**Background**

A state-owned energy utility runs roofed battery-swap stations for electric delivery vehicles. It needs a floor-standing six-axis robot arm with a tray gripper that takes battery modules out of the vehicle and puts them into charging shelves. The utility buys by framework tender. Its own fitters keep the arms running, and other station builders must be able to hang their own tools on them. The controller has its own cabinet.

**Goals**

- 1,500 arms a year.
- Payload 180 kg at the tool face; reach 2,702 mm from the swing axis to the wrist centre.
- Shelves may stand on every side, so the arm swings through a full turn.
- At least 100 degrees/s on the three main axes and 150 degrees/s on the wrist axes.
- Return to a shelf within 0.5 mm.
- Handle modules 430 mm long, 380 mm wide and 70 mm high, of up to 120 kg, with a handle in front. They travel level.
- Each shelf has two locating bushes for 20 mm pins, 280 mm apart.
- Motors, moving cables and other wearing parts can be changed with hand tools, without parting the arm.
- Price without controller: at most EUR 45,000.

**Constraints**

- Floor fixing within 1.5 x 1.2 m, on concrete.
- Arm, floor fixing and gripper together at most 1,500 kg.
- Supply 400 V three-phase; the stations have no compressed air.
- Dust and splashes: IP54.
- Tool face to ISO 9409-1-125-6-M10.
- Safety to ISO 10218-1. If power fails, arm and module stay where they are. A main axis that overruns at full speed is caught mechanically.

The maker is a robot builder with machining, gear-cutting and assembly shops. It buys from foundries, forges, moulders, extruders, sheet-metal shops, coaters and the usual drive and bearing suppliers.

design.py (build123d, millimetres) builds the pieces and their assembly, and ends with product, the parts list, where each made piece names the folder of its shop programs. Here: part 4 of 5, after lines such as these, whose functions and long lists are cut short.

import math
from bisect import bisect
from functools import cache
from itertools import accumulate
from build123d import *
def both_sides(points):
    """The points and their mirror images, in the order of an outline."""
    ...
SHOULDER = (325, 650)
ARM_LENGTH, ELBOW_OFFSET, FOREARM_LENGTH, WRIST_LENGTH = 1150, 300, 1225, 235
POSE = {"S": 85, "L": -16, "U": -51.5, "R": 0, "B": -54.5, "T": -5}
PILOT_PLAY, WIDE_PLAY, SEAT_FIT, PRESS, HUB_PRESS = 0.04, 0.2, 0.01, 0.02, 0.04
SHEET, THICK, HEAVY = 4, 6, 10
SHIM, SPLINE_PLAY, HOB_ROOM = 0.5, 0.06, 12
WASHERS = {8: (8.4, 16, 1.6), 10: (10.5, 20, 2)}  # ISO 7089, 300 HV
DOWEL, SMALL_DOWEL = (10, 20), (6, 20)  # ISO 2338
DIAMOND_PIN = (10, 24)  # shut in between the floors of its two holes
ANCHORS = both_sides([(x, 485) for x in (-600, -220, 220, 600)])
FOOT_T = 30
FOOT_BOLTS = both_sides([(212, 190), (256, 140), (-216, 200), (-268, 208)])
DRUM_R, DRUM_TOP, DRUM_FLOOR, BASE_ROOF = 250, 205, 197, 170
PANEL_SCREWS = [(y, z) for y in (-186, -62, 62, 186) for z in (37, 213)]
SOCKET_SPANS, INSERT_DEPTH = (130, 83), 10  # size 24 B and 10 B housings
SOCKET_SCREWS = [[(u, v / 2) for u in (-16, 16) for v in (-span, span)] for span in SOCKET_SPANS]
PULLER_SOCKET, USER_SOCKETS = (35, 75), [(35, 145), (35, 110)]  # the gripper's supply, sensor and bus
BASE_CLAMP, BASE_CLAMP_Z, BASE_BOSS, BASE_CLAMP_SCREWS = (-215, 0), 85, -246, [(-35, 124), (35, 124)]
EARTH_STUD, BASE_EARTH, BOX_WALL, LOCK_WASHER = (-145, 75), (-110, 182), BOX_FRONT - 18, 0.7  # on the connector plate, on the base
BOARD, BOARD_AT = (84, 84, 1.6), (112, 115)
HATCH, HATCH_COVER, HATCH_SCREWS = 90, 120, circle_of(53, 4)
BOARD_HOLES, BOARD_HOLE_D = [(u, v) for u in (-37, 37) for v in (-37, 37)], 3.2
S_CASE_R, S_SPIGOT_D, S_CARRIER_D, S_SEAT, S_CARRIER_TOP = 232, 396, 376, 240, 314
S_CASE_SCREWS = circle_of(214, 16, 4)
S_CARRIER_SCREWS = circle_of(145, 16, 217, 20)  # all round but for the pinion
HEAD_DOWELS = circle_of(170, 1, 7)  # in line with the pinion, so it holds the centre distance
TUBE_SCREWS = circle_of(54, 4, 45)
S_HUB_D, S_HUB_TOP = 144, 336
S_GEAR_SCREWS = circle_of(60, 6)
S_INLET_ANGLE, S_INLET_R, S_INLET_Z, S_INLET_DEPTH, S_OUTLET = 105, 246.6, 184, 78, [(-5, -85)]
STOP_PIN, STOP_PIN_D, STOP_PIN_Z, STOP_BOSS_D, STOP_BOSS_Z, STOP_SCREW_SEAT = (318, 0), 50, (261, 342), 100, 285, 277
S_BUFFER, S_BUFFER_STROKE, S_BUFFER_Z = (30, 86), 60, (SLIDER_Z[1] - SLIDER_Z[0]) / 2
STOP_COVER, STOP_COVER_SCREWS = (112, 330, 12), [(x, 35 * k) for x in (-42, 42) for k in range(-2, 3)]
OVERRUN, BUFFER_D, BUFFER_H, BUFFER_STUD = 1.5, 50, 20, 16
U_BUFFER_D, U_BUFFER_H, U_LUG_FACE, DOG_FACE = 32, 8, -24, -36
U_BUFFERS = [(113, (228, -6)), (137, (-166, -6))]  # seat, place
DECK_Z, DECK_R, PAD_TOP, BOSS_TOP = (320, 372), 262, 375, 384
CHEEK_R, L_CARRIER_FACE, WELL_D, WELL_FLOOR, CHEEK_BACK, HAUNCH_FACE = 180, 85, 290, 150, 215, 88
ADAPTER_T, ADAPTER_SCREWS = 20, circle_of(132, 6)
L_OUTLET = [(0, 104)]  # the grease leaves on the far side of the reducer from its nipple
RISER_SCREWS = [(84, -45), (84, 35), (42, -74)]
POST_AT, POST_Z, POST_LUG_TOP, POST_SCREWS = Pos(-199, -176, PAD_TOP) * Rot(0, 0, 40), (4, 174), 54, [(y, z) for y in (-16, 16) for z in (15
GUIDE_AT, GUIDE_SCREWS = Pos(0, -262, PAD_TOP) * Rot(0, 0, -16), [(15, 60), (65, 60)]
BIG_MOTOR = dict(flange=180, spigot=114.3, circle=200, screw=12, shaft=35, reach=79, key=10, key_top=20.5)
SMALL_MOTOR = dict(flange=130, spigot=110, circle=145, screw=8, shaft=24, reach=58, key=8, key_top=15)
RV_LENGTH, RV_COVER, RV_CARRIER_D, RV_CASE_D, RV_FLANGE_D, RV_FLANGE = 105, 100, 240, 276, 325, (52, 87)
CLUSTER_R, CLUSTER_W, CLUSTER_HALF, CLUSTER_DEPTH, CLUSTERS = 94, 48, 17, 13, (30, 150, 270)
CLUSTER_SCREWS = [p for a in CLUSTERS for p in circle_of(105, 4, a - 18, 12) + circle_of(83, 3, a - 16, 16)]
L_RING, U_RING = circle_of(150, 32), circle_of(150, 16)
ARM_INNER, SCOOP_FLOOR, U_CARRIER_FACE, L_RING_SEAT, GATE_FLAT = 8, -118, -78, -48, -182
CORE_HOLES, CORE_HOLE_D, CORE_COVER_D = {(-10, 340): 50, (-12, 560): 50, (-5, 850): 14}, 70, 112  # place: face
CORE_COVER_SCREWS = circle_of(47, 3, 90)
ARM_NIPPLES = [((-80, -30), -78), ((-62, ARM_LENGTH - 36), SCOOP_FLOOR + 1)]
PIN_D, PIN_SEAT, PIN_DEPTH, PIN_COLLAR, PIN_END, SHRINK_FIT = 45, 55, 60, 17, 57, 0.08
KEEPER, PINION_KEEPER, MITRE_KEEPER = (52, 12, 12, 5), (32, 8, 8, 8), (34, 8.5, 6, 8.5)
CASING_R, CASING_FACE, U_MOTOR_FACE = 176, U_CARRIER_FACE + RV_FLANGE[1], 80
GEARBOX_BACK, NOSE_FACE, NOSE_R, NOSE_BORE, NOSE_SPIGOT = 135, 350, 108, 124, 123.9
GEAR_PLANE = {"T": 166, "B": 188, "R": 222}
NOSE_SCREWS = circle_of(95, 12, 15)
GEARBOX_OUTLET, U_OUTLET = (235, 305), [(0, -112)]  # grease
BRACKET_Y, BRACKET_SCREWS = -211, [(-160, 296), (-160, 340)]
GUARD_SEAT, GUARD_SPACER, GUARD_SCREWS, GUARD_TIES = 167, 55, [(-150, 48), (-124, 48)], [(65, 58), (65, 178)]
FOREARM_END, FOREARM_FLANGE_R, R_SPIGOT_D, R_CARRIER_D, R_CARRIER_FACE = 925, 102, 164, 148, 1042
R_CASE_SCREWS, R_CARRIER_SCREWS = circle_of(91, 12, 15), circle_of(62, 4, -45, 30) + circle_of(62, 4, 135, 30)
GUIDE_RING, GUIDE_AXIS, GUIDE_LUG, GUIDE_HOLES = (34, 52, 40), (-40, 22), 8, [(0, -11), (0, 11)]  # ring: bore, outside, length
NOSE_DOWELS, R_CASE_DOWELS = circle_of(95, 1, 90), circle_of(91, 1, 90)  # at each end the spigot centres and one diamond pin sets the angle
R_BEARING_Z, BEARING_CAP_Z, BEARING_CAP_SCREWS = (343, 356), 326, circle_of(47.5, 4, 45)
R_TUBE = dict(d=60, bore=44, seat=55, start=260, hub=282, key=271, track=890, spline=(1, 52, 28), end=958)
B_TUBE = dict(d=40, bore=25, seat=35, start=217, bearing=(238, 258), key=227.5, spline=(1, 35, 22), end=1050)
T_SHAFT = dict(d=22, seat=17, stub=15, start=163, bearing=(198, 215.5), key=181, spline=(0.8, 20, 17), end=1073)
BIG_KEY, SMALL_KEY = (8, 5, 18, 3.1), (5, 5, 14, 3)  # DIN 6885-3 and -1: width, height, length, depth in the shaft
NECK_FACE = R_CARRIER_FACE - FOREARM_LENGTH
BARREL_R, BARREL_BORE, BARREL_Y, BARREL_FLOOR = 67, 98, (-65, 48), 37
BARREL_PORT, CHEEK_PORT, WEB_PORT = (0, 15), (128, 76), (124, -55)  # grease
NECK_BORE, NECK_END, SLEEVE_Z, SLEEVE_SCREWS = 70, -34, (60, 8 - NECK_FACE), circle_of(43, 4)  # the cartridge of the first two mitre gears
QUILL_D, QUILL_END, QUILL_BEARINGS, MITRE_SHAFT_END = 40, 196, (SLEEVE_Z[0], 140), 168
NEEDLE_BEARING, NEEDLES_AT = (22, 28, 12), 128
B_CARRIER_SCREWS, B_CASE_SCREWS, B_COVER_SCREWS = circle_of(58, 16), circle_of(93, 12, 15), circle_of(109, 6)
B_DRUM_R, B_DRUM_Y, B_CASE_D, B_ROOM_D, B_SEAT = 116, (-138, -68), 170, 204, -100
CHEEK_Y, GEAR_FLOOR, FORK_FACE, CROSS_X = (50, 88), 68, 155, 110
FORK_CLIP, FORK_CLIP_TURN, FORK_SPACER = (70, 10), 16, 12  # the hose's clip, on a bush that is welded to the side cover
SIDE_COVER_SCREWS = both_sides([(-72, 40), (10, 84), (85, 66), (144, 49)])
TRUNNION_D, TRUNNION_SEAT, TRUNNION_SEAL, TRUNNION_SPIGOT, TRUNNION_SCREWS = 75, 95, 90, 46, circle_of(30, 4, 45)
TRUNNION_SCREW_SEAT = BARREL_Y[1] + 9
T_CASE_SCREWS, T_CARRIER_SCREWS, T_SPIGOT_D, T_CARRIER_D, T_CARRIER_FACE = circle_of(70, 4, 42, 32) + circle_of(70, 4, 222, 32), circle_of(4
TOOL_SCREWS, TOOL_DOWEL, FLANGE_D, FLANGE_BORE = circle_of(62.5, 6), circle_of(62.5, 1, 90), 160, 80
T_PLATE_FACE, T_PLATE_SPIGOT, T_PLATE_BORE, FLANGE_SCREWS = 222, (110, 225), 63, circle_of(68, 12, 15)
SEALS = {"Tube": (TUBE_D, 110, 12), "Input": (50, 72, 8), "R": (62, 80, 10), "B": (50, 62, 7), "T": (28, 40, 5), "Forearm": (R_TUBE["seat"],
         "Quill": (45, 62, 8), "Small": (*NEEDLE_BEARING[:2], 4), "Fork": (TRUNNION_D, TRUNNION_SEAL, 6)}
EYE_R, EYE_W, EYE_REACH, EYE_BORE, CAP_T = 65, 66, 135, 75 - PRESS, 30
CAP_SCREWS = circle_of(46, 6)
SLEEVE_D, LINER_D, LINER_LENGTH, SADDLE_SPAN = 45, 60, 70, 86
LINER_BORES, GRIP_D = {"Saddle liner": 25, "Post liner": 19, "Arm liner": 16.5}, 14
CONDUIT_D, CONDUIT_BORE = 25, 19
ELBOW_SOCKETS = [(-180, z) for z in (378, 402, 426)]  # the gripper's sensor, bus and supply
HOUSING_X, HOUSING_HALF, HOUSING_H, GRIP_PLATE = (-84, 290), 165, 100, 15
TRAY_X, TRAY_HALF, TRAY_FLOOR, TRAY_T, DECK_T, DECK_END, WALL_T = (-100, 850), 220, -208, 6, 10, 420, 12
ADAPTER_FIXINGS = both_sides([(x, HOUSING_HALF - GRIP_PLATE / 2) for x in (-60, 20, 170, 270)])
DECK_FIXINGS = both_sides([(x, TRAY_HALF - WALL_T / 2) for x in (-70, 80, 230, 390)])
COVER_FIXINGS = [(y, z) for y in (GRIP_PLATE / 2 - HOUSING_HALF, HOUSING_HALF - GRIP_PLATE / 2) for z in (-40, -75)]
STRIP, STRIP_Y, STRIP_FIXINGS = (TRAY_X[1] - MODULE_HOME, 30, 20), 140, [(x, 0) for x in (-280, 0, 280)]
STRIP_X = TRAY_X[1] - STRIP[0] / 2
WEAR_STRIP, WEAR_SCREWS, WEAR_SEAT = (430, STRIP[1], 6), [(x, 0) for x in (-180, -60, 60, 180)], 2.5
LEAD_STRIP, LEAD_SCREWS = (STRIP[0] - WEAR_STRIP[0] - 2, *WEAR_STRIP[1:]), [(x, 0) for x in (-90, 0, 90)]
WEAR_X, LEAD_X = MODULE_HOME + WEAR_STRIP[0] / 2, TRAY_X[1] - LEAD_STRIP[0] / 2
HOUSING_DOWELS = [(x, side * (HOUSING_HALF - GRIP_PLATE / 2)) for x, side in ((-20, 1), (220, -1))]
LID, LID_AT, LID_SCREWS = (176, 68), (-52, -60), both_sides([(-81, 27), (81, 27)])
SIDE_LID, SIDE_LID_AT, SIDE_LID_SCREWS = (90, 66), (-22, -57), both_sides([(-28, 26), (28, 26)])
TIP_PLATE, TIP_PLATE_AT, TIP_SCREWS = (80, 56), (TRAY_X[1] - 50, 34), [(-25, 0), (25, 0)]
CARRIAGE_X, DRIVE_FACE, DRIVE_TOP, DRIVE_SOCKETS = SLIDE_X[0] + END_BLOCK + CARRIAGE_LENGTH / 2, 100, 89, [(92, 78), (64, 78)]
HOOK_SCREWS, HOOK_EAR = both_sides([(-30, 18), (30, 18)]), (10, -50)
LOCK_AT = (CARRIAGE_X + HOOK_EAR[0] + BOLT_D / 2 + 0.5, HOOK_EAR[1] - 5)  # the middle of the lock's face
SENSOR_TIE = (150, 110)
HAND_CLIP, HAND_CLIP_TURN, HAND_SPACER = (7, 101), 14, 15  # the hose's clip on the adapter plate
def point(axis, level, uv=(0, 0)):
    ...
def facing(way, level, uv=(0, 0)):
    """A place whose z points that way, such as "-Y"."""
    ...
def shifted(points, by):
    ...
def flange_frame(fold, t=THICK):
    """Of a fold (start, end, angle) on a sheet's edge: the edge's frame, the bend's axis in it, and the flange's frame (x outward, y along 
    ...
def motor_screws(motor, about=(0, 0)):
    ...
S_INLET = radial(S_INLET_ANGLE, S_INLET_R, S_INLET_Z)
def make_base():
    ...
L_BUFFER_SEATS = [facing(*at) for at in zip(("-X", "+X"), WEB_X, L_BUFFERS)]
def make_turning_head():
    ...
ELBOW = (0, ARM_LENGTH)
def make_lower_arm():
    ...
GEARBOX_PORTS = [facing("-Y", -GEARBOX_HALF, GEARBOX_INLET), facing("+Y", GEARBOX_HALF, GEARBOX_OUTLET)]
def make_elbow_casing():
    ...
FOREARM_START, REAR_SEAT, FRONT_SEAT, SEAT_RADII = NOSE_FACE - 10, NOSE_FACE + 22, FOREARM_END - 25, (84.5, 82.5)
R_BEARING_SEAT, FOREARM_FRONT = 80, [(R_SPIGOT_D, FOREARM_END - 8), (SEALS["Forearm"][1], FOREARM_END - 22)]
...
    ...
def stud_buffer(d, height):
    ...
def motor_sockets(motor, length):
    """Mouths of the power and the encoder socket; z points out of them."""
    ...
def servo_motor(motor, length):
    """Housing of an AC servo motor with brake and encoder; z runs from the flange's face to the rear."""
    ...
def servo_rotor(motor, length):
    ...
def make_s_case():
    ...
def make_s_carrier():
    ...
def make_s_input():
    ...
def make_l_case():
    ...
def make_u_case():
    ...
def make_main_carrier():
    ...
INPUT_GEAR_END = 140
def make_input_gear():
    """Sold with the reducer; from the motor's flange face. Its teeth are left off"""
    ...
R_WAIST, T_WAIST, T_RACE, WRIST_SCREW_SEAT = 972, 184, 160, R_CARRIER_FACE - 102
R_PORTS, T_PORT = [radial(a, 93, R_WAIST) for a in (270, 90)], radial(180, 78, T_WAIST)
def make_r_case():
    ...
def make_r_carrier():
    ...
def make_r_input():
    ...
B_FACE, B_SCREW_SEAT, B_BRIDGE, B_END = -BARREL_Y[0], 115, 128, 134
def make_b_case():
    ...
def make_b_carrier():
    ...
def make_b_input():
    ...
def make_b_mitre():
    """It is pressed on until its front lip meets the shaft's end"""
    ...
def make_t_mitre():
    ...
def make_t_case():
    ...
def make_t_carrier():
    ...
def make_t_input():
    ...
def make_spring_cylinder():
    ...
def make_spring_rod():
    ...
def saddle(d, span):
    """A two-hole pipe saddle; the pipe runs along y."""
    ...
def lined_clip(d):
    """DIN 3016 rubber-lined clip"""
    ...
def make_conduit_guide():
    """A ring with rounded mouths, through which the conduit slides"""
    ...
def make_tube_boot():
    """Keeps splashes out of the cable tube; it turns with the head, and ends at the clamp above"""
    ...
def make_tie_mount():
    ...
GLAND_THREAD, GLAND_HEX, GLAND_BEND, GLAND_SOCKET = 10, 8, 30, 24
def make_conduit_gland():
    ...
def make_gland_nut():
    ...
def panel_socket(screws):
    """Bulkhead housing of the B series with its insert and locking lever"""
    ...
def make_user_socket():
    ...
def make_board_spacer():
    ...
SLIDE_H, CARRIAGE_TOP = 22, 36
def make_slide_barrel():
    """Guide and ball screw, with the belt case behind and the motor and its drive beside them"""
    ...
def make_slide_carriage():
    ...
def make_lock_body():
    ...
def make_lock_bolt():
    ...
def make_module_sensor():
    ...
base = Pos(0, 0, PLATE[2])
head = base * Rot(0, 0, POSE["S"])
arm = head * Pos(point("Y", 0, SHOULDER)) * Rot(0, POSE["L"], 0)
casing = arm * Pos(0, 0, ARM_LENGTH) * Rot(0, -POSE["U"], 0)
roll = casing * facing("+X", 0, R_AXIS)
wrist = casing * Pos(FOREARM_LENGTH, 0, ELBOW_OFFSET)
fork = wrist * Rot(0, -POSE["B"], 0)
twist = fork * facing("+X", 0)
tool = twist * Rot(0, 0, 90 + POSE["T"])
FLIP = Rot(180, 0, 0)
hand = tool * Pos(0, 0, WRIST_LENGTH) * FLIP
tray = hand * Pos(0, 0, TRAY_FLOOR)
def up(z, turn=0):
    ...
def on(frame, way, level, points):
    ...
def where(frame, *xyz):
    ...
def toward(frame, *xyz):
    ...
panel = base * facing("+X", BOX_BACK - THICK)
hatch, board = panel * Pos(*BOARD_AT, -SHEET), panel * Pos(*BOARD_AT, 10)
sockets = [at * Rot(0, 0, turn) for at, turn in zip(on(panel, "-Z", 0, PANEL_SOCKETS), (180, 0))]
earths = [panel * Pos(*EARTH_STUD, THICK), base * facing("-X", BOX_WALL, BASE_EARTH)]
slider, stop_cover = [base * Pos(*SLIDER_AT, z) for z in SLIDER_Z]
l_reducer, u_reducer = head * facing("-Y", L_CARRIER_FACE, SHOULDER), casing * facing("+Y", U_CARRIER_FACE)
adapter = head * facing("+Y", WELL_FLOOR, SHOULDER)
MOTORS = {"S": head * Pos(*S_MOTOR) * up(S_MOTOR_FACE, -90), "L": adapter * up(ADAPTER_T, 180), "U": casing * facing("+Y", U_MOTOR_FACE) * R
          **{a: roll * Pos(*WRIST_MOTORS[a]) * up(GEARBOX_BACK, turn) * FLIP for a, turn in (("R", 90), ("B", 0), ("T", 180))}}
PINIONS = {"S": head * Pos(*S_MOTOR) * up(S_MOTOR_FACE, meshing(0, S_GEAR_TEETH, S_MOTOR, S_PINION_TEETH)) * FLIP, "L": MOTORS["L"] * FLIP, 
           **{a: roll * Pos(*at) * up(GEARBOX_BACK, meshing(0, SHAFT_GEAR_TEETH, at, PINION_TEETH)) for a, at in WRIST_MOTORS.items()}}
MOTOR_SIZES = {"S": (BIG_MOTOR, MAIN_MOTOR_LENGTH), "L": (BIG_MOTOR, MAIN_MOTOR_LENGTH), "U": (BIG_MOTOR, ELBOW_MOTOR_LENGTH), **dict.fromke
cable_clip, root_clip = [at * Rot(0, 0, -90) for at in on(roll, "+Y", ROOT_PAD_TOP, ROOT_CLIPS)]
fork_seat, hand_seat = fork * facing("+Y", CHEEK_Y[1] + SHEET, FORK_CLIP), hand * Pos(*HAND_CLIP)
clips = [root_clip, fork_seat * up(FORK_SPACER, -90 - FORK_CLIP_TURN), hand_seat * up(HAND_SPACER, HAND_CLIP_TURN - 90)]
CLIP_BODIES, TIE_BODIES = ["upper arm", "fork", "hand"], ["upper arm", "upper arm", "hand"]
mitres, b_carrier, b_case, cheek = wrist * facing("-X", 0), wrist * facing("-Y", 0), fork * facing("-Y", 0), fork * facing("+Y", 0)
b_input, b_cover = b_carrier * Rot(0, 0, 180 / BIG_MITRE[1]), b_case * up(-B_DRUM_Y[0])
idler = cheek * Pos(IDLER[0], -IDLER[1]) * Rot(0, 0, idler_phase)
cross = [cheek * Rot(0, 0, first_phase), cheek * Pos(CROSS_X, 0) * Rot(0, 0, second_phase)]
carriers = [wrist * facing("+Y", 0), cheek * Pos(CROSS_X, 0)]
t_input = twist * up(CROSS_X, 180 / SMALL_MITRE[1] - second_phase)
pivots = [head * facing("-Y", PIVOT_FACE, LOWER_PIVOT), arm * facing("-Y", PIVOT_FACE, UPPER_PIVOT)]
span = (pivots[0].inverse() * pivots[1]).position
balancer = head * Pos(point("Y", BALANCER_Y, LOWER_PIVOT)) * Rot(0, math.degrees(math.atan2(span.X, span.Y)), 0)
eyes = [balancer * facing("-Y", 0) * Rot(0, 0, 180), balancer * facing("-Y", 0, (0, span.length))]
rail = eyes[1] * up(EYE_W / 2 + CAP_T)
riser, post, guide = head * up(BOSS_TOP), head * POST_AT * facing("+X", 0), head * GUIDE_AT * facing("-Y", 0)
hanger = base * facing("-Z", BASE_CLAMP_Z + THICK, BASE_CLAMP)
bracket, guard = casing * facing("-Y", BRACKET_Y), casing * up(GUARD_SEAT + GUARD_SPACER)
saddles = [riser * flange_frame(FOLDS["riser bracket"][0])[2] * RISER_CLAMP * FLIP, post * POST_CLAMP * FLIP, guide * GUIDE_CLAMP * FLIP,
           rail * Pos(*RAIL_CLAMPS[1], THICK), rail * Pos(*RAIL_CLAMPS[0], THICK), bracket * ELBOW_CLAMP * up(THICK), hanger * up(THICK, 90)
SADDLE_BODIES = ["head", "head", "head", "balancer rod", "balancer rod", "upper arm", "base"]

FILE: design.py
LINERS = ["Saddle liner-1", "Post liner-1", *[f"Arm liner-{k}" for k in range(1, 5)], "Saddle liner-2"]
sensor = hand * Pos(*SENSOR_AT, DECK_TOP)
strips, lead_strips = [on(tray, "+Z", STRIP[2], both_sides([(x, STRIP_Y)])) for x in (WEAR_X, LEAD_X)]
side_lids = [hand * facing(way, side * HOUSING_HALF, SIDE_LID_AT) for side, way in ((1, "+Y"), (-1, "-Y"))]
tip_plates = [tray * facing(way, side * TRAY_HALF, TIP_PLATE_AT) for side, way in ((1, "+Y"), (-1, "-Y"))]
lock = tray * Pos(*LOCK_AT)
ties = on(guard * flange_frame(FOLDS["motor guard"][0])[2], "+Z", THICK, GUARD_TIES)
sensor_tie = hand * facing("-Z", -GRIP_PLATE, SENSOR_TIE) * Rot(0, 0, 90)
elbow_sockets = on(casing, "+X", GEARBOX_BACK, ELBOW_SOCKETS)
gland = hand * facing("-X", HOUSING_X[0] - SHEET, CONDUIT_ENTRY) * Rot(0, 0, 10)
PLACES, BODIES, SCREWS = {}, {"base": []}, {}


def copies(name, body, shape, *places):
    """Places copies of a piece, and notes the body that each moves with (one for all, or a list that is spread evenly over them)."""
    PLACES[name], bodies = places, [body] if isinstance(body, str) else body
    for k in range(len(places)):
        BODIES.setdefault(bodies[k * len(bodies) // len(places)], []).append(f"{name}-{k + 1}")
    return [at * shape for at in places]


def screws(name, body, m, length, places, button=False):
    SCREWS[name] = {"bought": f"ISO{7380 if button else 4762} M{m}x{length}", "finish": "blackened steel"}
    return copies(name, body, (button_screw if button else cap_screw)(m, length), *places)


def liners(name):
    bodies, frames = zip(*[(body, at) for body, at, copy in zip(SADDLE_BODIES, saddles, LINERS) if copy.startswith(name)])
    return copies(name, bodies, ring(LINER_BORES[name], LINER_D, LINER_LENGTH), *[at * facing("+Y", -LINER_LENGTH / 2, (0, LINER_D / 2)) for at in frames])


CROSS_BODIES, PIVOT_BODIES, EYE_BODIES, WRIST_ROTORS = ["first cross shaft", "second cross shaft"], ["head", "lower arm"], ["balancer cylinder", "balancer rod"], ["R rotor", "B rotor", "T rotor"]
T_HUB_BODIES = [body for body in ("T shaft", *CROSS_BODIES) for _ in range(2)] + ["T input"]
INLET_BODIES, OUTLET_BODIES = ["fork", "base", "upper arm"], ["fork", "head", "upper arm"]
inlets, outlets = zip(on(b_cover, "+Z", 15, COVER_PORTS), [base * S_INLET, *on(head, "+Z", BOSS_TOP, S_OUTLET)], [casing * at for at in GEARBOX_PORTS])
cross_bearings = [at * up(z) for at in carriers for z in CROSS_BEARINGS]

if __name__ == "__main__":
    assembly = Compound(children=[
        *copies("Floor plate", "base", make_floor_plate(), Pos()),  # Floor plate
        *copies("Floor anchor", "base", make_anchor(), *on(base, "+Z", 0, ANCHORS)),  # Floor anchor
        *copies("Base", "base", make_base(), base),  # Base
        *copies("Foot washer", "base", ring(21, 37, 3), *on(base, "+Z", FOOT_T - 2, FOOT_BOLTS)),  # Foot washer
        *screws("Foot bolt", "base", 20, 55, on(base, "+Z", FOOT_T + 1, FOOT_BOLTS)),  # Foot bolt
        *copies("Connector plate", "base", make_connector_plate(), panel),  # Connector plate
        *screws("Panel screw", "base", 6, 16, on(panel, "-Z", 0, PANEL_SCREWS)),  # Panel screw
        *copies("Power socket", "base", panel_socket(SOCKET_SCREWS[0]), sockets[0]),  # Power socket
        *copies("Signal socket", "base", panel_socket(SOCKET_SCREWS[1]), sockets[1]),  # Signal socket
        *screws("Socket screw", "base", 4, 10, [p for at, points in zip(sockets, SOCKET_SCREWS) for p in on(at, "+Z", 4, points)]),  # Socket screw
        *copies("Puller socket", ["base", "upper arm"], make_user_socket(), *on(panel, "-Z", 0, [PULLER_SOCKET]), elbow_sockets[2]),  # Puller socket
        *copies("User socket", ["base", "upper arm"], make_user_socket(), *on(panel, "-Z", 0, USER_SOCKETS), *elbow_sockets[:2]),  # User socket
        *copies("Earth lock washer", "base", ring(6.4, 11, LOCK_WASHER), *earths),  # Earth lock washer
        *screws("Earth screw", "base", 6, 8, [at * up(2) for at in earths]),  # Earth screw
        *copies("Battery cover", "base", make_battery_cover(), hatch),  # Battery cover
        *screws("Battery cover screw", "base", 4, 10, on(hatch, "-Z", 0, HATCH_SCREWS)),  # Battery cover screw
        *copies("Board spacer", "base", make_board_spacer(), *on(board, "+Z", -10, BOARD_HOLES)),  # Board spacer
        *copies("Battery board", "base", make_battery_board(), board),  # Battery board
        *screws("Board screw", "base", 3, 6, on(board, "+Z", BOARD[2], BOARD_HOLES)),  # Board screw
        *copies("Stop slider", "stop slider", make_stop_slider(), slider),  # Stop slider
        *copies("S buffer", "stop slider", stud_buffer(*S_BUFFER), *[slider * at for at in S_BUFFER_SEATS]),  # S buffer
        *copies("Stop cover", "base", make_stop_cover(), stop_cover),  # Stop cover
        *screws("Stop cover screw", "base", 10, 35, on(stop_cover, "+Z", STOP_COVER[2], STOP_COVER_SCREWS)),  # Stop cover screw
        *copies("Cable tube", "base", make_cable_tube(), base),  # Cable tube
        *screws("Tube screw", "base", 6, 20, on(base, "+Z", DRUM_TOP, TUBE_SCREWS)),  # Tube screw
        *copies("S reducer case", "base", make_s_case(), base),  # S reducer case
        *screws("S case screw", "base", 16, 60, on(base, "+Z", S_SEAT, S_CASE_SCREWS)),  # S case screw
        *copies("S reducer carrier", "head", make_s_carrier(), head),  # S reducer carrier
        *copies("S reducer input", "centre gear", make_s_input(), head),  # S reducer input
        *copies("Centre gear", "centre gear", make_centre_gear(), head),  # Centre gear
        *screws("Centre gear screw", "centre gear", 8, 25, on(head, "+Z", S_HUB_TOP + 10, S_GEAR_SCREWS)),  # Centre gear screw
        *copies("Turning head", "head", make_turning_head(), head),  # Turning head
        *copies("Head dowel", "head", dowel(*DOWEL), *on(head, "+Z", S_CARRIER_TOP - DOWEL[1] / 2, HEAD_DOWELS)),  # Head dowel
        *screws("Head screw", "head", 16, 70, on(head, "+Z", DECK_Z[1] - 12, S_CARRIER_SCREWS)),  # Head screw
        *copies("Stop pin", "head", make_stop_pin(), head * Pos(*STOP_PIN)),  # Stop pin
        *screws("Stop pin screw", "head", 12, 80, on(head, "-Z", STOP_SCREW_SEAT, [STOP_PIN])),  # Stop pin screw
        *copies("Buffer", "head", stud_buffer(BUFFER_D, BUFFER_H), *[head * at for at in L_BUFFER_SEATS]),  # Buffer
        *copies("Tube seal", "head", ring(*SEALS["Tube"]), head * up(BOSS_TOP - 12)),  # Tube seal
        *copies("Main motor", "head", servo_motor(*MOTOR_SIZES["S"]), MOTORS["S"], MOTORS["L"]),  # Main motor
        *copies("Main rotor", ["S rotor", "L rotor"], servo_rotor(*MOTOR_SIZES["S"]), PINIONS["S"] * FLIP, PINIONS["L"] * FLIP),  # Main rotor
        *copies("S pinion", "S rotor", make_s_pinion(), PINIONS["S"]),  # S pinion
        *screws("S pinion screw", "S rotor", 12, 25, [PINIONS["S"] * up(S_PINION_Z[1] + KEEPER[3])]),  # S pinion screw
        *screws("Motor screw", ["head", "head", "upper arm"], 12, 35, [p for a in "SLU" for p in on(MOTORS[a], "+Z", 18, motor_screws(BIG_MOTOR))]),  # Motor screw
        *copies("L reducer carrier", "head", make_main_carrier(), l_reducer),  # L reducer carrier
        *copies("L reducer case", "lower arm", make_l_case(), arm * facing("-Y", L_CARRIER_FACE)),  # L reducer case
        *copies("L input gear", "L rotor", make_input_gear(), PINIONS["L"]),  # L input gear
        *screws("L carrier screw", "head", 12, 70, on(head, "+Y", WELL_FLOOR - CLUSTER_DEPTH, shifted(CLUSTER_SCREWS, SHOULDER))),  # L carrier screw
        *copies("Motor adapter", "head", make_motor_adapter(), adapter),  # Motor adapter
        *screws("Adapter screw", "head", 10, 25, on(adapter, "+Z", ADAPTER_T - 11, ADAPTER_SCREWS)),  # Adapter screw
        *copies("Input seal", ["head", "upper arm"], ring(*SEALS["Input"]), *[MOTORS[a] * up(-15) for a in "LU"]),  # Input seal
        *screws("Input gear screw", ["L rotor", "U rotor"], 12, 80, [PINIONS[a] * up(INPUT_GEAR_END) for a in "LU"]),  # Input gear screw
        *copies("Lower arm", "lower arm", make_lower_arm(), arm),  # Lower arm
        *screws("L case screw", "lower arm", 12, 70, on(arm, "-Y", L_RING_SEAT, L_RING)),  # L case screw
        *copies("Core cover", "lower arm", make_core_cover(), *[arm * facing("+Y", y, at) for at, y in CORE_HOLES.items()]),  # Core cover
        *screws("Core cover screw", "lower arm", 6, 10, [p for at, y in CORE_HOLES.items() for p in on(arm, "+Y", y + SHEET, shifted(CORE_COVER_SCREWS, at))], button=True),  # Core cover screw
        *copies("Grease nipple", ["lower arm", "lower arm", "upper arm", *INLET_BODIES, "fork", "fork", *EYE_BODIES], make_grease_nipple(),
                *[arm * facing("-Y", y, at) for at, y in ARM_NIPPLES], roll * R_PORTS[0], *inlets, fork * FORK_PORTS[0], twist * T_PORT, *[at * EYE_PORT for at in eyes]),  # Grease nipple
        *copies("Grease plug", ["head", "upper arm", *OUTLET_BODIES, "upper arm", "wrist", "fork", "fork"], make_grease_plug(), *on(adapter, "+Z", ADAPTER_T, both_sides(L_OUTLET)[1:]),
                *on(casing, "+Y", U_MOTOR_FACE, U_OUTLET), *outlets, roll * R_PORTS[1], wrist * facing("+Z", BARREL_R - 2, BARREL_PORT), *[fork * at for at in FORK_PORTS[1:]]),  # Grease plug
        *copies("Pivot pin", PIVOT_BODIES, make_pivot_pin(), *pivots),  # Pivot pin
        *copies("Pivot bearing inner", PIVOT_BODIES, inner_ring("NNF5009"), *[at * up(PIN_COLLAR) for at in pivots]),  # Pivot bearing inner
        *copies("Pivot bearing outer", EYE_BODIES, outer_ring("NNF5009"), *[at * up(PIN_COLLAR) for at in pivots]),  # Pivot bearing outer
        *copies("Keeper", [*PIVOT_BODIES, "S rotor"], make_keeper(), *[at * up(PIN_END) for at in pivots], PINIONS["S"] * up(S_PINION_Z[1])),  # Keeper
        *screws("Pivot screw", PIVOT_BODIES, 12, 140, [at * up(PIN_END + KEEPER[3]) for at in pivots]),  # Pivot screw
        *copies("Balancer eye", EYE_BODIES, make_balancer_eye(), *eyes),  # Balancer eye
        *copies("Gas spring cylinder", EYE_BODIES[0], make_spring_cylinder(), balancer * up(EYE_REACH)),  # Gas spring cylinder
        *copies("Gas spring rod", EYE_BODIES[1], make_spring_rod(), balancer * up(span.length - EYE_REACH)),  # Gas spring rod
        *copies("Eye cap", EYE_BODIES, make_eye_cap(), *[at * up(EYE_W / 2) for at in eyes]),  # Eye cap
        *screws("Cap screw", [EYE_BODIES[0], *EYE_BODIES], 6, 40, on(eyes[0], "+Z", EYE_W / 2 + CAP_T, CAP_SCREWS) + on(rail, "+Z", 0, [p for p in CAP_SCREWS if p not in RAIL_SCREWS]), button=True),  # Cap screw
        *copies("Cable rail", EYE_BODIES[1], make_cable_rail(), rail),  # Cable rail
        *screws("Rail screw", EYE_BODIES[1], 6, 45, on(rail, "+Z", THICK, RAIL_SCREWS), button=True),  # Rail screw
        *copies("U reducer carrier", "lower arm", make_main_carrier(), arm * facing("+Y", U_CARRIER_FACE, ELBOW) * Rot(0, 0, 180)),  # U reducer carrier
        *copies("U reducer case", "upper arm", make_u_case(), u_reducer),  # U reducer case
        *copies("U input gear", "U rotor", make_input_gear(), PINIONS["U"]),  # U input gear
        *screws("U carrier screw", "lower arm", 12, 45, on(arm, "-Y", SCOOP_FLOOR + CLUSTER_DEPTH, shifted(CLUSTER_SCREWS, ELBOW))),  # U carrier screw
        *screws("U case screw", "upper arm", 12, 55, on(u_reducer, "-Z", RV_FLANGE[0], U_RING)),  # U case screw
        *copies("Elbow casing", "upper arm", make_elbow_casing(), casing),  # Elbow casing
        *copies("U buffer", "upper arm", stud_buffer(U_BUFFER_D, U_BUFFER_H), *[casing * facing("-Z", *at) for at in U_BUFFERS]),  # U buffer
        *copies("Elbow motor", "upper arm", servo_motor(*MOTOR_SIZES["U"]), MOTORS["U"]),  # Elbow motor
        *copies("Elbow rotor", "U rotor", servo_rotor(*MOTOR_SIZES["U"]), MOTORS["U"]),  # Elbow rotor
        *copies("Wrist motor", "upper arm", servo_motor(*MOTOR_SIZES["R"]), *[MOTORS[a] for a in "RBT"]),  # Wrist motor
        *copies("Wrist rotor", WRIST_ROTORS, servo_rotor(*MOTOR_SIZES["R"]), *[PINIONS[a] * FLIP for a in "RBT"]),  # Wrist rotor
        *screws("Wrist motor screw", "upper arm", 8, 25, [p for a in "RBT" for p in on(MOTORS[a], "+Z", 12, motor_screws(SMALL_MOTOR))]),  # Wrist motor screw
        *copies("R pinion", "R rotor", make_r_pinion(), PINIONS["R"]),  # R pinion
        *copies("B pinion", "B rotor", make_b_pinion(), PINIONS["B"]),  # B pinion
        *copies("T pinion", "T rotor", make_t_pinion(), PINIONS["T"]),  # T pinion
        *copies("Pinion keeper", WRIST_ROTORS, make_pinion_keeper(), *[PINIONS[a] * up(SMALL_MOTOR["reach"] + 1) for a in "RBT"]),  # Pinion keeper
        *screws("Pinion screw", WRIST_ROTORS, 8, 25, [PINIONS[a] * up(SMALL_MOTOR["reach"] + 1 + PINION_KEEPER[3]) for a in "RBT"]),  # Pinion screw
        *copies("Forearm", "upper arm", make_forearm(), roll),  # Forearm
        *copies("Forearm dowel", "upper arm", diamond_pin(*DIAMOND_PIN), *on(roll, "-Z", NOSE_FACE + DIAMOND_PIN[1] / 2, NOSE_DOWELS),
                *on(roll, "+Z", FOREARM_END - DIAMOND_PIN[1] / 2, R_CASE_DOWELS)),  # Forearm dowel
        *copies("Forearm washer", "upper arm", ring(*WASHERS[10]), *on(roll, "+Z", REAR_SEAT, NOSE_SCREWS)),  # Forearm washer
        *screws("Forearm screw", "upper arm", 10, 40, on(roll, "+Z", REAR_SEAT + WASHERS[10][2], NOSE_SCREWS)),  # Forearm screw
        *copies("R tube", "R shaft", make_r_tube(), roll),  # R tube
        *copies("B tube", "B shaft", make_b_tube(), roll),  # B tube
        *copies("T shaft", "T shaft", make_t_shaft(), roll),  # T shaft
        *copies("R gear", "R shaft", make_r_gear(), roll),  # R gear
        *copies("B gear", "B shaft", make_b_gear(), roll),  # B gear
        *copies("T gear", "T shaft", make_t_gear(), roll),  # T gear
        *copies("R bearing inner", "R shaft", inner_ring("6911"), roll * up(R_BEARING_Z[0])),  # R bearing inner
        *copies("R bearing outer", "upper arm", outer_ring("6911"), roll * up(R_BEARING_Z[0])),  # R bearing outer
        *copies("R spacer", "R shaft", make_r_spacer(), roll),  # R spacer
        *copies("Bearing cap", "upper arm", make_bearing_cap(), roll),  # Bearing cap
        *screws("Bearing cap screw", "upper arm", 5, 25, on(roll, "-Z", BEARING_CAP_Z, BEARING_CAP_SCREWS)),  # Bearing cap screw
        *copies("R seal", "upper arm", ring(*SEALS["R"]), roll * up(BEARING_CAP_Z)),  # R seal
        *copies("Forearm seal", "upper arm", ring(*SEALS["Forearm"]), roll * up(FOREARM_FRONT[1][1])),  # Forearm seal
        *copies("B bearing inner", "B shaft", inner_ring("3007"), roll * up(B_TUBE["bearing"][0])),  # B bearing inner
        *copies("B bearing outer", "R shaft", outer_ring("3007"), roll * up(B_TUBE["bearing"][0])),  # B bearing outer
        *copies("B circlip", "R shaft", bore_circlip(BORE_GROOVES["R gear"][0], 2, 5.5, 7.3), roll * up(B_TUBE["bearing"][0]) * FLIP),  # B circlip
        *copies("B seal", "R shaft", ring(*SEALS["B"]), roll * up(GEAR_PLANE["R"] + 1)),  # B seal
        *copies("T bearing inner", "T shaft", inner_ring("3203"), roll * up(T_SHAFT["bearing"][0])),  # T bearing inner
        *copies("T bearing outer", "B shaft", outer_ring("3203"), roll * up(T_SHAFT["bearing"][0])),  # T bearing outer
        *copies("T circlip", "B shaft", bore_circlip(BORE_GROOVES["B gear"][0], 1.75, 3.9, 5.8), roll * up(T_SHAFT["bearing"][0]) * FLIP),  # T circlip
        *copies("T seal", "B shaft", ring(*SEALS["T"]), roll * up(GEAR_PLANE["B"] + 0.5)),  # T seal
        *copies("Cross bearing inner", CROSS_BODIES, inner_ring("6203"), *cross_bearings),  # Cross bearing inner
        *copies("Cross bearing outer", ["wrist", "fork"], outer_ring("6203"), *cross_bearings),  # Cross bearing outer
        *copies("Big key", ["R shaft", "B shaft", "B shaft"], parallel_key(BIG_KEY), *[at * Pos(d / 2 - BIG_KEY[3], 0, z) for at, d, z in (
            (roll, R_TUBE["seat"], R_TUBE["key"]), (roll, B_TUBE["seat"], B_TUBE["key"]), (mitres, QUILL_D, QUILL_KEY))]),  # Big key
        *copies("Key", T_HUB_BODIES, parallel_key(SMALL_KEY), *[at * Pos(T_SHAFT["stub"] / 2 - SMALL_KEY[3], 0, z) for at, z in (
            (roll, T_SHAFT["key"]), (mitres, CROSS_KEYS[0]), *[(c, z) for c in cross for z in CROSS_KEYS], (t_input, CROSS_KEYS[0]))]),  # Key
        *copies("Circlip", T_HUB_BODIES, circlip(CLIP_GROOVE[0], 21.5, 1), *[at * up(z + 0.05) for at, z in (
            (roll, *GROOVES["T shaft"]), (mitres, MITRE_CLIP), *[(c, z) for c in cross for z in GROOVES["cross shaft"]], (t_input, MITRE_CLIP))]),  # Circlip
        *copies("R reducer case", "upper arm", make_r_case(), roll),  # R reducer case
        *copies("R reducer carrier", "wrist", make_r_carrier(), roll),  # R reducer carrier
        *copies("R reducer input", "R shaft", make_r_input(), roll),  # R reducer input
        *copies("R case washer", "upper arm", ring(*WASHERS[8]), *on(roll, "-Z", FRONT_SEAT, R_CASE_SCREWS)),  # R case washer
        *screws("R case screw", "upper arm", 8, 45, on(roll, "-Z", FRONT_SEAT - WASHERS[8][2], R_CASE_SCREWS)),  # R case screw
        *copies("Wrist body", "wrist", make_wrist_body(), wrist),  # Wrist body
        *screws("Wrist screw", "wrist", 10, 120, on(roll, "-Z", WRIST_SCREW_SEAT, R_CARRIER_SCREWS)),  # Wrist screw
        *copies("Bearing sleeve", "wrist", make_bearing_sleeve(), mitres),  # Bearing sleeve
        *copies("Sleeve shim", "wrist", ring(NECK_BORE, 80, SHIM), mitres * up(-NECK_FACE)),  # Sleeve shim
        *screws("Sleeve screw", "wrist", 5, 16, on(mitres, "+Z", SLEEVE_Z[1], SLEEVE_SCREWS)),  # Sleeve screw
        *copies("B quill", "B shaft", make_b_quill(), mitres),  # B quill
        *copies("Mitre bearing inner", "B shaft", inner_ring("6908"), *[mitres * up(z) for z in QUILL_BEARINGS]),  # Mitre bearing inner
        *copies("Mitre bearing outer", "wrist", outer_ring("6908"), *[mitres * up(z) for z in QUILL_BEARINGS]),  # Mitre bearing outer
        *copies("Quill seal", "wrist", ring(*SEALS["Quill"]), mitres * up(SLEEVE_Z[1] - 1) * FLIP),  # Quill seal
        *copies("B mitre gear", ["B shaft", "B input"], make_b_mitre(), mitres, b_input),  # B mitre gear
        *copies("Mitre set screw", "B shaft", dog_screw(6, 10), *[mitres * at for at in MITRE_DOGS]),  # Mitre set screw
        *copies("Mitre keeper", "B input", make_mitre_keeper(), b_input * up(MITRE_SEAT) * FLIP),  # Mitre keeper
        *screws("Mitre screw", "B input", 6, 20, [b_input * up(MITRE_SEAT - MITRE_KEEPER[3]) * FLIP]),  # Mitre screw
        *copies("B mitre shim", "B input", ring(28, 39.9, SHIM), b_input * up(MITRE_SEAT)),  # B mitre shim
        *copies("Mitre shaft", "T shaft", make_mitre_shaft(), mitres),  # Mitre shaft
        *copies("Nose bearing inner", "T shaft", inner_ring("6002"), mitres * up(MITRE_SEAT)),  # Nose bearing inner
        *copies("Nose bearing outer", "B shaft", outer_ring("6002"), mitres * up(MITRE_SEAT)),  # Nose bearing outer
        *copies("Needle bearing", "B shaft", ring(NEEDLE_BEARING[0] + PILOT_PLAY, *NEEDLE_BEARING[1:]), mitres * up(NEEDLES_AT)),  # Needle bearing
        *copies("Small seal", "B shaft", ring(*SEALS["Small"]), mitres * up(MITRE_SHAFT_END - 4) * FLIP),  # Small seal
        *copies("T mitre gear", ["T shaft", *CROSS_BODIES, "T input"], make_t_mitre(), mitres, *cross, t_input),  # T mitre gear
        *copies("T mitre shim", ["T shaft", *CROSS_BODIES, "T input"], ring(15.1, 21, SHIM), *[at * up(MITRE_BACK) for at in (mitres, *cross, t_input)]),  # T mitre shim
        *copies("Wrist fork", "fork", make_wrist_fork(), fork),  # Wrist fork
        *copies("Fork bearing inner", "wrist", inner_ring("6815"), cheek * up(GEAR_FLOOR - 10)),  # Fork bearing inner
        *copies("Fork bearing outer", "fork", outer_ring("6815"), cheek * up(GEAR_FLOOR - 10)),  # Fork bearing outer
        *copies("Fork seal", "fork", ring(*SEALS["Fork"]), cheek * up(CHEEK_Y[0] + 1)),  # Fork seal
        *copies("Bearing carrier", ["wrist", "fork"], make_bearing_carrier(), *carriers),  # Bearing carrier
        *screws("Carrier screw", ["wrist", "fork"], 6, 20, [p for at in carriers for p in on(at, "+Z", TRUNNION_SCREW_SEAT, TRUNNION_SCREWS)]),  # Carrier screw
        *copies("Cross shaft", CROSS_BODIES, make_cross_shaft(), *cross),  # Cross shaft

        *copies("Side gear", CROSS_BODIES, make_side_gear(), *cross),  # Side gear
        *copies("Idler pin", "fork", make_idler_pin(), idler),  # Idler pin
        *copies("Idler bearing inner", "fork", inner_ring("6201"), idler * up(SIDE_GEAR_Z[1] - 10)),  # Idler bearing inner
        *copies("Idler bearing outer", "idler", outer_ring("6201"), idler * up(SIDE_GEAR_Z[1] - 10)),  # Idler bearing outer
        *copies("Idler gear", "idler", make_idler_gear(), idler),  # Idler gear
        *copies("Idler washer", "fork", ring(6.4, 18, 1.6), idler * up(SIDE_GEAR_Z[1])),  # Idler washer
        *screws("Idler screw", "fork", 6, 30, [idler * up(SIDE_GEAR_Z[1] + 1.6)], button=True),  # Idler screw
        *copies("Side cover", "fork", make_side_cover(), cheek * up(CHEEK_Y[1])),  # Side cover
        *screws("Side cover screw", "fork", 5, 12, on(cheek, "+Z", CHEEK_Y[1] + SHEET, SIDE_COVER_SCREWS), button=True),  # Side cover screw
        *copies("B reducer case", "fork", make_b_case(), b_case),  # B reducer case
        *copies("B reducer carrier", "wrist", make_b_carrier(), b_carrier),  # B reducer carrier
        *copies("B reducer input", "B input", make_b_input(), b_input),  # B reducer input
        *screws("B case screw", "fork", 8, 35, on(b_case, "+Z", 20 - B_SEAT, B_CASE_SCREWS)),  # B case screw
        *screws("B carrier screw", "wrist", 8, 65, on(b_carrier, "+Z", B_SCREW_SEAT, B_CARRIER_SCREWS)),  # B carrier screw
        *copies("Reducer cover", "fork", make_reducer_cover(), b_cover),  # Reducer cover
        *screws("Reducer cover screw", "fork", 5, 16, on(b_cover, "+Z", 5, B_COVER_SCREWS), button=True),  # Reducer cover screw
        *copies("T reducer case", "fork", make_t_case(), twist),  # T reducer case
        *copies("T reducer carrier", "hand", make_t_carrier(), tool),  # T reducer carrier
        *copies("T reducer input", "T input", make_t_input(), t_input),  # T reducer input
        *screws("T case screw", "fork", 8, 50, on(twist, "+Z", FORK_FACE + 38, T_CASE_SCREWS)),  # T case screw
        *copies("Carrier plate", "hand", make_carrier_plate(), tool),  # Carrier plate
        *screws("Plate screw", "hand", 8, 20, on(tool, "+Z", T_CARRIER_FACE + 6, T_CARRIER_SCREWS)),  # Plate screw
        *copies("Tool flange", "hand", make_tool_flange(), tool),  # Tool flange
        *screws("Flange screw", "hand", 6, 16, on(tool, "+Z", WRIST_LENGTH - 6.5, FLANGE_SCREWS)),  # Flange screw
        *copies("Tool dowel", "hand", dowel(DOWEL[0], 28), *on(tool, "+Z", WRIST_LENGTH - 20, TOOL_DOWEL)),  # Tool dowel
        *copies("Centring ring", "hand", make_centring_ring(), tool * up(WRIST_LENGTH)),  # Centring ring
        *copies("Base bracket", "base", make_base_bracket(), hanger),  # Base bracket
        *copies("Tube boot", "head", make_tube_boot(), riser),  # Tube boot
        *copies("Riser bracket", "head", make_riser_bracket(), riser),  # Riser bracket
        *copies("Cable post", "head", make_cable_post(), post),  # Cable post
        *screws("Post screw", "head", 6, 16, on(post, "-Z", 0, POST_SCREWS)),  # Post screw
        *copies("Cable guide", "head", make_cable_guide(), guide),  # Cable guide
        *screws("Deck screw", "head", 8, 16, on(riser, "+Z", THICK, RISER_SCREWS) + on(head * GUIDE_AT, "+Z", THICK, GUIDE_SCREWS)),  # Deck screw
        *copies("Elbow bracket", "upper arm", make_elbow_bracket(), bracket),  # Elbow bracket
        *screws("Bracket screw", ["upper arm", "base"], 8, 16, on(casing, "-X", GEARBOX_BACK - THICK, BRACKET_SCREWS) + on(base, "-X", BASE_BOSS - THICK, BASE_CLAMP_SCREWS)),  # Bracket screw
        *copies("Guard spacer", "upper arm", ring(8.4, 20, GUARD_SPACER), *on(casing, "+Z", GUARD_SEAT, GUARD_SCREWS)),  # Guard spacer
        *copies("Motor guard", "upper arm", make_motor_guard(), guard),  # Motor guard
        *screws("Guard screw", "upper arm", 8, 70, on(guard, "+Z", THICK, GUARD_SCREWS)),  # Guard screw
        *copies("Tie mount", TIE_BODIES, make_tie_mount(), *ties, sensor_tie),  # Tie mount
        *screws("Tie screw", TIE_BODIES, 4, 10, [at * up(4) for at in (*ties, sensor_tie)], button=True),  # Tie screw
        *copies("Cable saddle", SADDLE_BODIES, saddle(LINER_D, SADDLE_SPAN), *saddles),  # Cable saddle
        *liners("Saddle liner"),  # Saddle liner
        *liners("Post liner"),  # Post liner
        *liners("Arm liner"),  # Arm liner
        *screws("Saddle screw", SADDLE_BODIES, 6, 8, [p for at in saddles for p in on(at, "+Z", 2, SADDLE_HOLES)]),  # Saddle screw
        *copies("Cable clip", "upper arm", lined_clip(GRIP_D), cable_clip),  # Cable clip
        *copies("Conduit clip", CLIP_BODIES, lined_clip(CONDUIT_D), *clips),  # Conduit clip
        *screws("Clip screw", ["upper arm", *CLIP_BODIES[:2]], 6, 10, [at * up(2) for at in (cable_clip, *clips[:2])], button=True),  # Clip screw
        *copies("Clip bush", "fork", ring(6, 16, FORK_SPACER), fork_seat),  # Clip bush
        *copies("Hand clip spacer", "hand", ring(6.4, 18, HAND_SPACER), hand_seat),  # Hand clip spacer
        *screws("Hand clip screw", "hand", 6, 30, [clips[2] * up(2)], button=True),  # Hand clip screw
        *copies("Conduit guide", "upper arm", make_conduit_guide(), *[roll * at for at in GUIDE_SEATS]),  # Conduit guide
        *screws("Guide screw", "upper arm", 6, 16, [roll * at * up(GUIDE_LUG) for at in GUIDE_TAPS], button=True),  # Guide screw
        *copies("Adapter plate", "hand", make_adapter_plate(), hand * up(-GRIP_PLATE)),  # Adapter plate
        *copies("Tool washer", "hand", ring(*WASHERS[10]), *on(hand, "-Z", -GRIP_PLATE, TOOL_SCREWS)),  # Tool washer
        *screws("Tool screw", "hand", 10, 30, on(hand, "-Z", -GRIP_PLATE - WASHERS[10][2], TOOL_SCREWS)),  # Tool screw
        *copies("Housing dowel", "hand", dowel(*SMALL_DOWEL), *on(hand, "+Z", -GRIP_PLATE - 11, HOUSING_DOWELS)),  # Housing dowel
        *copies("Housing side", "hand", make_housing_side(), hand * facing("-Y", HOUSING_HALF), hand * facing("-Y", GRIP_PLATE - HOUSING_HALF)),  # Housing side
        *screws("Housing top screw", "hand", 6, 20, on(hand, "+Z", -7, ADAPTER_FIXINGS)),  # Housing top screw
        *copies("Gripper deck", "hand", make_gripper_deck(), hand * up(DECK_TOP - DECK_T)),  # Gripper deck
        *copies("Housing foot screw", "hand", sunk_screw(25), *on(hand, "-Z", DECK_TOP - DECK_T, ADAPTER_FIXINGS)),  # Housing foot screw
        *copies("Rear cover", "hand", make_rear_cover(), hand * facing("+X", HOUSING_X[0] - SHEET)),  # Rear cover
        *screws("Rear cover screw", "hand", 5, 12, on(hand, "-X", HOUSING_X[0] - SHEET, COVER_FIXINGS), button=True),  # Rear cover screw
        *copies("Service lid", "hand", make_service_lid(), hand * facing("-X", HOUSING_X[0] - SHEET, LID_AT)),  # Service lid
        *screws("Lid screw", "hand", 4, 8, on(hand, "-X", HOUSING_X[0] - 2 * SHEET, shifted(LID_SCREWS, LID_AT)), button=True),  # Lid screw
        *copies("Side lid", "hand", make_side_lid(), *side_lids),  # Side lid
        *screws("Side lid screw", "hand", 4, 12, [p for at in side_lids for p in on(at, "+Z", SHEET, SIDE_LID_SCREWS)], button=True),  # Side lid screw
        *copies("Front cover", "hand", make_front_cover(), hand * facing("+X", HOUSING_X[1])),  # Front cover
        *screws("Front cover screw", "hand", 5, 12, on(hand, "+X", HOUSING_X[1] + SHEET, COVER_FIXINGS[::2]), button=True),  # Front cover screw
        *copies("Conduit gland", "hand", make_conduit_gland(), gland),  # Conduit gland
        *copies("Gland insert", "hand", ring(GRIP_D, CONDUIT_D, GLAND_THREAD), gland * up(-GLAND_THREAD)),  # Gland insert
        *copies("Gland nut", "hand", make_gland_nut(), gland * up(-SHEET) * FLIP),  # Gland nut
        *copies("Module sensor", "hand", make_module_sensor(), sensor),  # Module sensor
        *copies("Tray side", "hand", make_tray_side(), tray * facing("-Y", TRAY_HALF), tray * facing("-Y", WALL_T - TRAY_HALF)),  # Tray side
        *screws("Tray top screw", "hand", 6, 20, on(hand, "+Z", DECK_TOP, DECK_FIXINGS), button=True),  # Tray top screw
        *copies("Tip plate", "hand", make_tip_plate(), *tip_plates),  # Tip plate
        *screws("Tip screw", "hand", 4, 12, [p for at in tip_plates for p in on(at, "+Z", SHEET, TIP_SCREWS)], button=True),  # Tip screw
        *copies("Tray back", "hand", make_tray_back(), tray * facing("+X", TRAY_X[0])),  # Tray back
        *copies("Tray floor", "hand", make_tray_floor(), tray * up(-TRAY_T)),  # Tray floor
        *screws("Tray screw", "hand", 6, 16, on(tray, "-Z", -TRAY_T, TRAY_SCREWS), button=True),  # Tray screw
        *copies("Slide rail", "hand", make_slide_rail(), *on(tray, "+Z", 0, both_sides([(STRIP_X, STRIP_Y)]))),  # Slide rail
        *copies("Wear strip", "hand", make_wear_strip(), *strips),  # Wear strip
        *copies("Lead-in strip", "hand", make_lead_in_strip(), *lead_strips),  # Lead-in strip
        *screws("Strip screw", "hand", 4, 10, [p for pair, points in ((strips, WEAR_SCREWS), (lead_strips, LEAD_SCREWS)) for at in pair for p in on(at, "+Z", WEAR_SEAT, points)], button=True),  # Strip screw
        *copies("Guide pin", "hand", make_guide_pin(), *on(tray, "+X", TRAY_X[1], [(y, STRIP[2] / 2) for y in (STRIP_Y, -STRIP_Y)])),  # Guide pin
        *copies("Puller cylinder", "hand", make_slide_barrel(), tray),  # Puller cylinder
        *copies("Puller carriage", "puller", make_slide_carriage(), tray * Pos(CARRIAGE_X, 0)),  # Puller carriage
        *copies("Puller hook", "puller", make_puller_hook(), tray * Pos(CARRIAGE_X, 0, CARRIAGE_TOP)),  # Puller hook
        *screws("Hook screw", "puller", 6, 20, on(tray * Pos(CARRIAGE_X, 0), "+Z", CARRIAGE_TOP + HEAVY, HOOK_SCREWS)),  # Hook screw
        *copies("Lock body", "hand", make_lock_body(), lock),  # Lock body
        *copies("Lock bolt", "lock bolt", make_lock_bolt(), lock),  # Lock bolt
    ])


# Electrics. The controller stands in a cabinet of its own; its cables end at the sockets on the base.
# - Motor supply: 400 V three-phase from six servo drives, which trip on overcurrent, through the power socket. At the joints' rated torque
#   S, L and U take up to 17 A (4 mm2), R, B and T 8 A (1.5 mm2), in PTFE wires that bear the heat of the bundle.
#   Each motor has an earth core; the base casting and the connector plate are each earthed at a screw of their own, on a bare spot.
# - Brakes: 24 V, 1 A each, from six outputs of the safety board, in the motors' plugs and insulated like the phases. They close by spring.
# - Encoders: 5 V, 0.15 A each, and a serial pair, in six screened cables from the signal socket; 3.6 V from the battery board in the same cables.
# - Gripper: 48 V, 10 A (15 A peak, fused at 16 A) for the puller's motor and 24 V, 1.6 A for its drive, its brake and the lock at the puller socket;
#   its CAN bus, which reports place and force, and its safe-torque-off line at one user socket; 24 V, 0.05 A and an input for the module sensor at the other.
#   These three lines end at sockets on the elbow, where the wrist hose is plugged in. The puller's drive switches the lock's coil (0.8 A) and reads its switch.
# - Stop: the buttons on pendant and cabinet and the door contact open two channels in the cabinet, which cut the drives' contactors and the brakes' supply.
def led(frame, *points):
    return [where(frame, *p) for p in points]


def guided(seat):
    """The way through a ring on the forearm."""
    return led(roll * seat, *[point("Y", y, GUIDE_AXIS) for y in (30, 0, -30)])


def spot(frame, at, along=(0, 1, 0), **more):
    return {"at": where(frame, *at), "along": toward(frame, *Vector(along).normalized()), **more}


def terminal(copy, by, frame, **more):
    return {"on": copy, "by": by, "at": where(frame), "out": toward(frame), "row": toward(frame, 0, 1, 0), **more}


def sleeved(cover, *via):
    return {"via": list(via), "cover": cover}


def clamped(k):
    """The wires pass a clamp bare, between the ends of two sleeves."""
    return [f"before{k}", SLEEVE_END, f"clamp{k}", SLEEVE_END, f"after{k}"]


SLEEVE_END, CLAMP_WAYS = LINER_LENGTH / 2 + 4, {1: 1, 2: -1, 3: -1, 4: 1, 5: 1, 6: 1}
MOTOR_COPIES = dict(zip(POSE, ("Main motor-1", "Main motor-2", "Elbow motor-1", "Wrist motor-1", "Wrist motor-2", "Wrist motor-3")))
TRUNK, BRANCH, LEADS, TOOL_SLEEVE, TOOL_HOSE = "grey sleeve 44", "grey sleeve 22", "sleeve", "grey sleeve 24", f"conduit {CONDUIT_BORE}"
TOOL_STRAPS = {2: (22, 0, 70), 3: (0, 0, 75), 4: (-28, 0, 66), 5: (-28, 0, 66), 6: (28, 0, 66)}  # where the gripper's lines lie on each saddle


def motor_wires(k, axis):
    """In the order of the six-pole M23 servo power insert: 1 U, 2 V, the leading earth contact in third place, 4 and 5 the brake, 6 W"""
    size, amps = (4, 17) if axis in "SLU" else (1.5, 8)
    u, v, w = [(f"{axis}_{phase}", f"{size} mm2 PTFE flex 600 V {colour}", amps) for phase, colour in zip("UVW", ("brown", "black", "grey"))]
    cores = [u, v, ("PE", f"{size} mm2 PTFE flex 600 V green-yellow", 0), (f"{axis}_BRAKE+", "0.5 mm2 PTFE flex 600 V black", 1), (f"{axis}_BRAKE-", "0.5 mm2 PTFE flex 600 V white", 1), w]
    return [[net, f"power.{6 * k + pin}", f"{axis}_motor.{pin}", wire, load] for pin, (net, wire, load) in enumerate(cores, 1)]


def encoder_cores(k, axis):
    return [(f"{axis}_5V", "red", 0.15), (f"{axis}_0V", "black", 0.15), (f"{axis}_D+", "blue", 0.02), (f"{axis}_D-", "white", 0.02), (f"BAT{k // 3 + 1}", "orange", 0.001), ("BAT0V", "grey", 0.001)]


def battery_wires(k, axis):
    return [[net, f"battery{k // 3 + 1}.{2 * (k % 3) + n}", f"signal.{6 * k + 4 + n}", f"0.25 mm2 {colour}", amps] for n, (net, colour, amps) in enumerate(encoder_cores(k, axis)[4:], 1)]


def encoder_cable(k, axis):
    return {"kind": "6x0.14 screened robot cable", "d": 5, "from": "signal", "to": f"{axis}_encoder",
            "cores": [[net, str(6 * k + n), str(n), colour, amps] for n, (net, colour, amps) in enumerate(encoder_cores(k, axis), 1)]}


# The gripper's lines: plug, cable, diameter, cores
TOOL_LINES = {
    "user": ("M12 5", "3x0.25 screened robot cable", 4.5, [("+24V", 1, "brown", 0.05), ("0V", 3, "blue", 0.05), ("MODULE", 4, "black", 0.01)]),
    "bus": ("M12 5", "4x0.25 screened robot cable", 5, [("STO", 2, "red", 0.02), ("CAN_0V", 3, "black", 0.02), ("CAN_H", 4, "white", 0.02), ("CAN_L", 5, "blue", 0.02)]),
    "supply": ("M12 power 5", "5x2.5 robot cable", 9.5,
               [("+48V", 1, "brown", 10), ("48V_0V", 3, "blue", 10), ("DRIVE_24V", 4, "black", 1.6), ("DRIVE_0V", 2, "white", 1.6), ("PE", 5, "green-yellow", 0)]),
}
LOCK_LINE = ("M8 4", "4x0.25 cable", 4.5, [("DRIVE_24V", 1, "brown", 0.01), ("UNLOCK", 2, "white", 0.8), ("DRIVE_0V", 3, "blue", 0.8), ("LOCKED", 4, "black", 0.01)])
BASE_COPIES, ELBOW_COPIES = ("User socket-1", "User socket-2", "Puller socket-1"), ("User socket-3", "User socket-4", "Puller socket-2")


def tool_cable(line, start, end):
    _, kind, d, cores = line
    return {"kind": kind, "d": d, "from": start, "to": end, "cores": [[net, str(pin), str(pin), colour, amps] for net, pin, colour, amps in cores]}


HARNESS = {
    "name": "Robot",
    "after": "Bracket screw-4",
    "ends": {
        "power": terminal("Connector plate-1", "heavy-duty 38", sockets[0] * up(-INSERT_DEPTH) * FLIP, drawn="Power socket-1", amps=40, fitted_in_place=True, keyed="coding pins"),
        "signal": terminal("Connector plate-1", "heavy-duty 42", sockets[1] * up(-INSERT_DEPTH) * FLIP, drawn="Signal socket-1", amps=10, fitted_in_place=True, keyed="coding pins"),
        "earth": terminal("Earth screw-1", "ring M6", earths[0] * up(LOCK_WASHER) * facing("+Y", 0), row=toward(earths[0])),
        "base_earth": terminal("Earth screw-2", "ring M6", earths[1] * up(LOCK_WASHER) * facing("-X", 0), row=toward(earths[1])),
        **{f"battery{k}": {"board": "Battery board-1", "ref": f"J{k}", "keyed": "housing colour"} for k in (1, 2)},
        **{f"{a}_{use}": terminal(MOTOR_COPIES[a], plug, MOTORS[a] * at, keyed="lead length and marker")
           for a in POSE for use, plug, at in zip(("motor", "encoder"), ("M23 6", "M12 8"), motor_sockets(*MOTOR_SIZES[a]))},
        **{name: terminal("Connector plate-1", TOOL_LINES[name][0], panel * facing("+Z", 12, at), drawn=copy, fitted_in_place=True, keyed="coding and marker")
           for name, at, copy in zip(TOOL_LINES, (*USER_SOCKETS, PULLER_SOCKET), BASE_COPIES)},
        **{f"elbow_{name}": terminal("Elbow bracket-1", TOOL_LINES[name][0], at * up(-12) * FLIP, drawn=copy, fitted_in_place=True, keyed="coding and marker")
           for name, at, copy in zip(TOOL_LINES, elbow_sockets, ELBOW_COPIES)},
    },
    "holds": {
        **{f"clamp{k}": spot(at, (0, 0, LINER_D / 2), by=LINERS[k - 1]) for k, at in enumerate(saddles, 1)},
        **{f"{name}{k}": spot(saddles[k - 1], (0, side * way * SLEEVE_END, LINER_D / 2), (0, way, 0))
           for k, way in CLAMP_WAYS.items() for name, side in (("before", -1), ("after", 1))[k == 1:]},
        **{f"tie{k}": spot(at, (0, 0, 16), tie=f"Tie mount-{k}") for k, at in enumerate(ties, 1)},
        **{f"strap{k}": spot(saddles[k - 1], at, tie=f"Cable saddle-{k}") for k, at in TOOL_STRAPS.items()},
        "elbow": spot(casing, (-27, BRACKET_Y + 15, 345), (0, 0, 1), tie="Elbow bracket-1"),
        "box": spot(base, (-285, -3, 60), (1, 0.15, -0.2)),
        "to L": spot(head, (-30, 85, 592), (-0.75, 0.65, 0)),
        "L": spot(head, (50, 290, 600), (0, 1, 0.4)),
        "to S": spot(head, (-90, -255, 438), (0.9, 0.05, -0.4)),
        "S": spot(head, (-128, -285, 585), (-0.1, 0.9, 0.3)),
        "T": spot(casing, (-135, -140, 298), (-0.4, 0.9, 0.2)),
        "R": spot(casing, (-166, 0, 303)),
        "B": spot(casing, (-160, 115, 303), (0.2, 1, 0)),
        "U": spot(casing, (-60, 235, 270), (0.8, 0.3, -0.5)),
    },
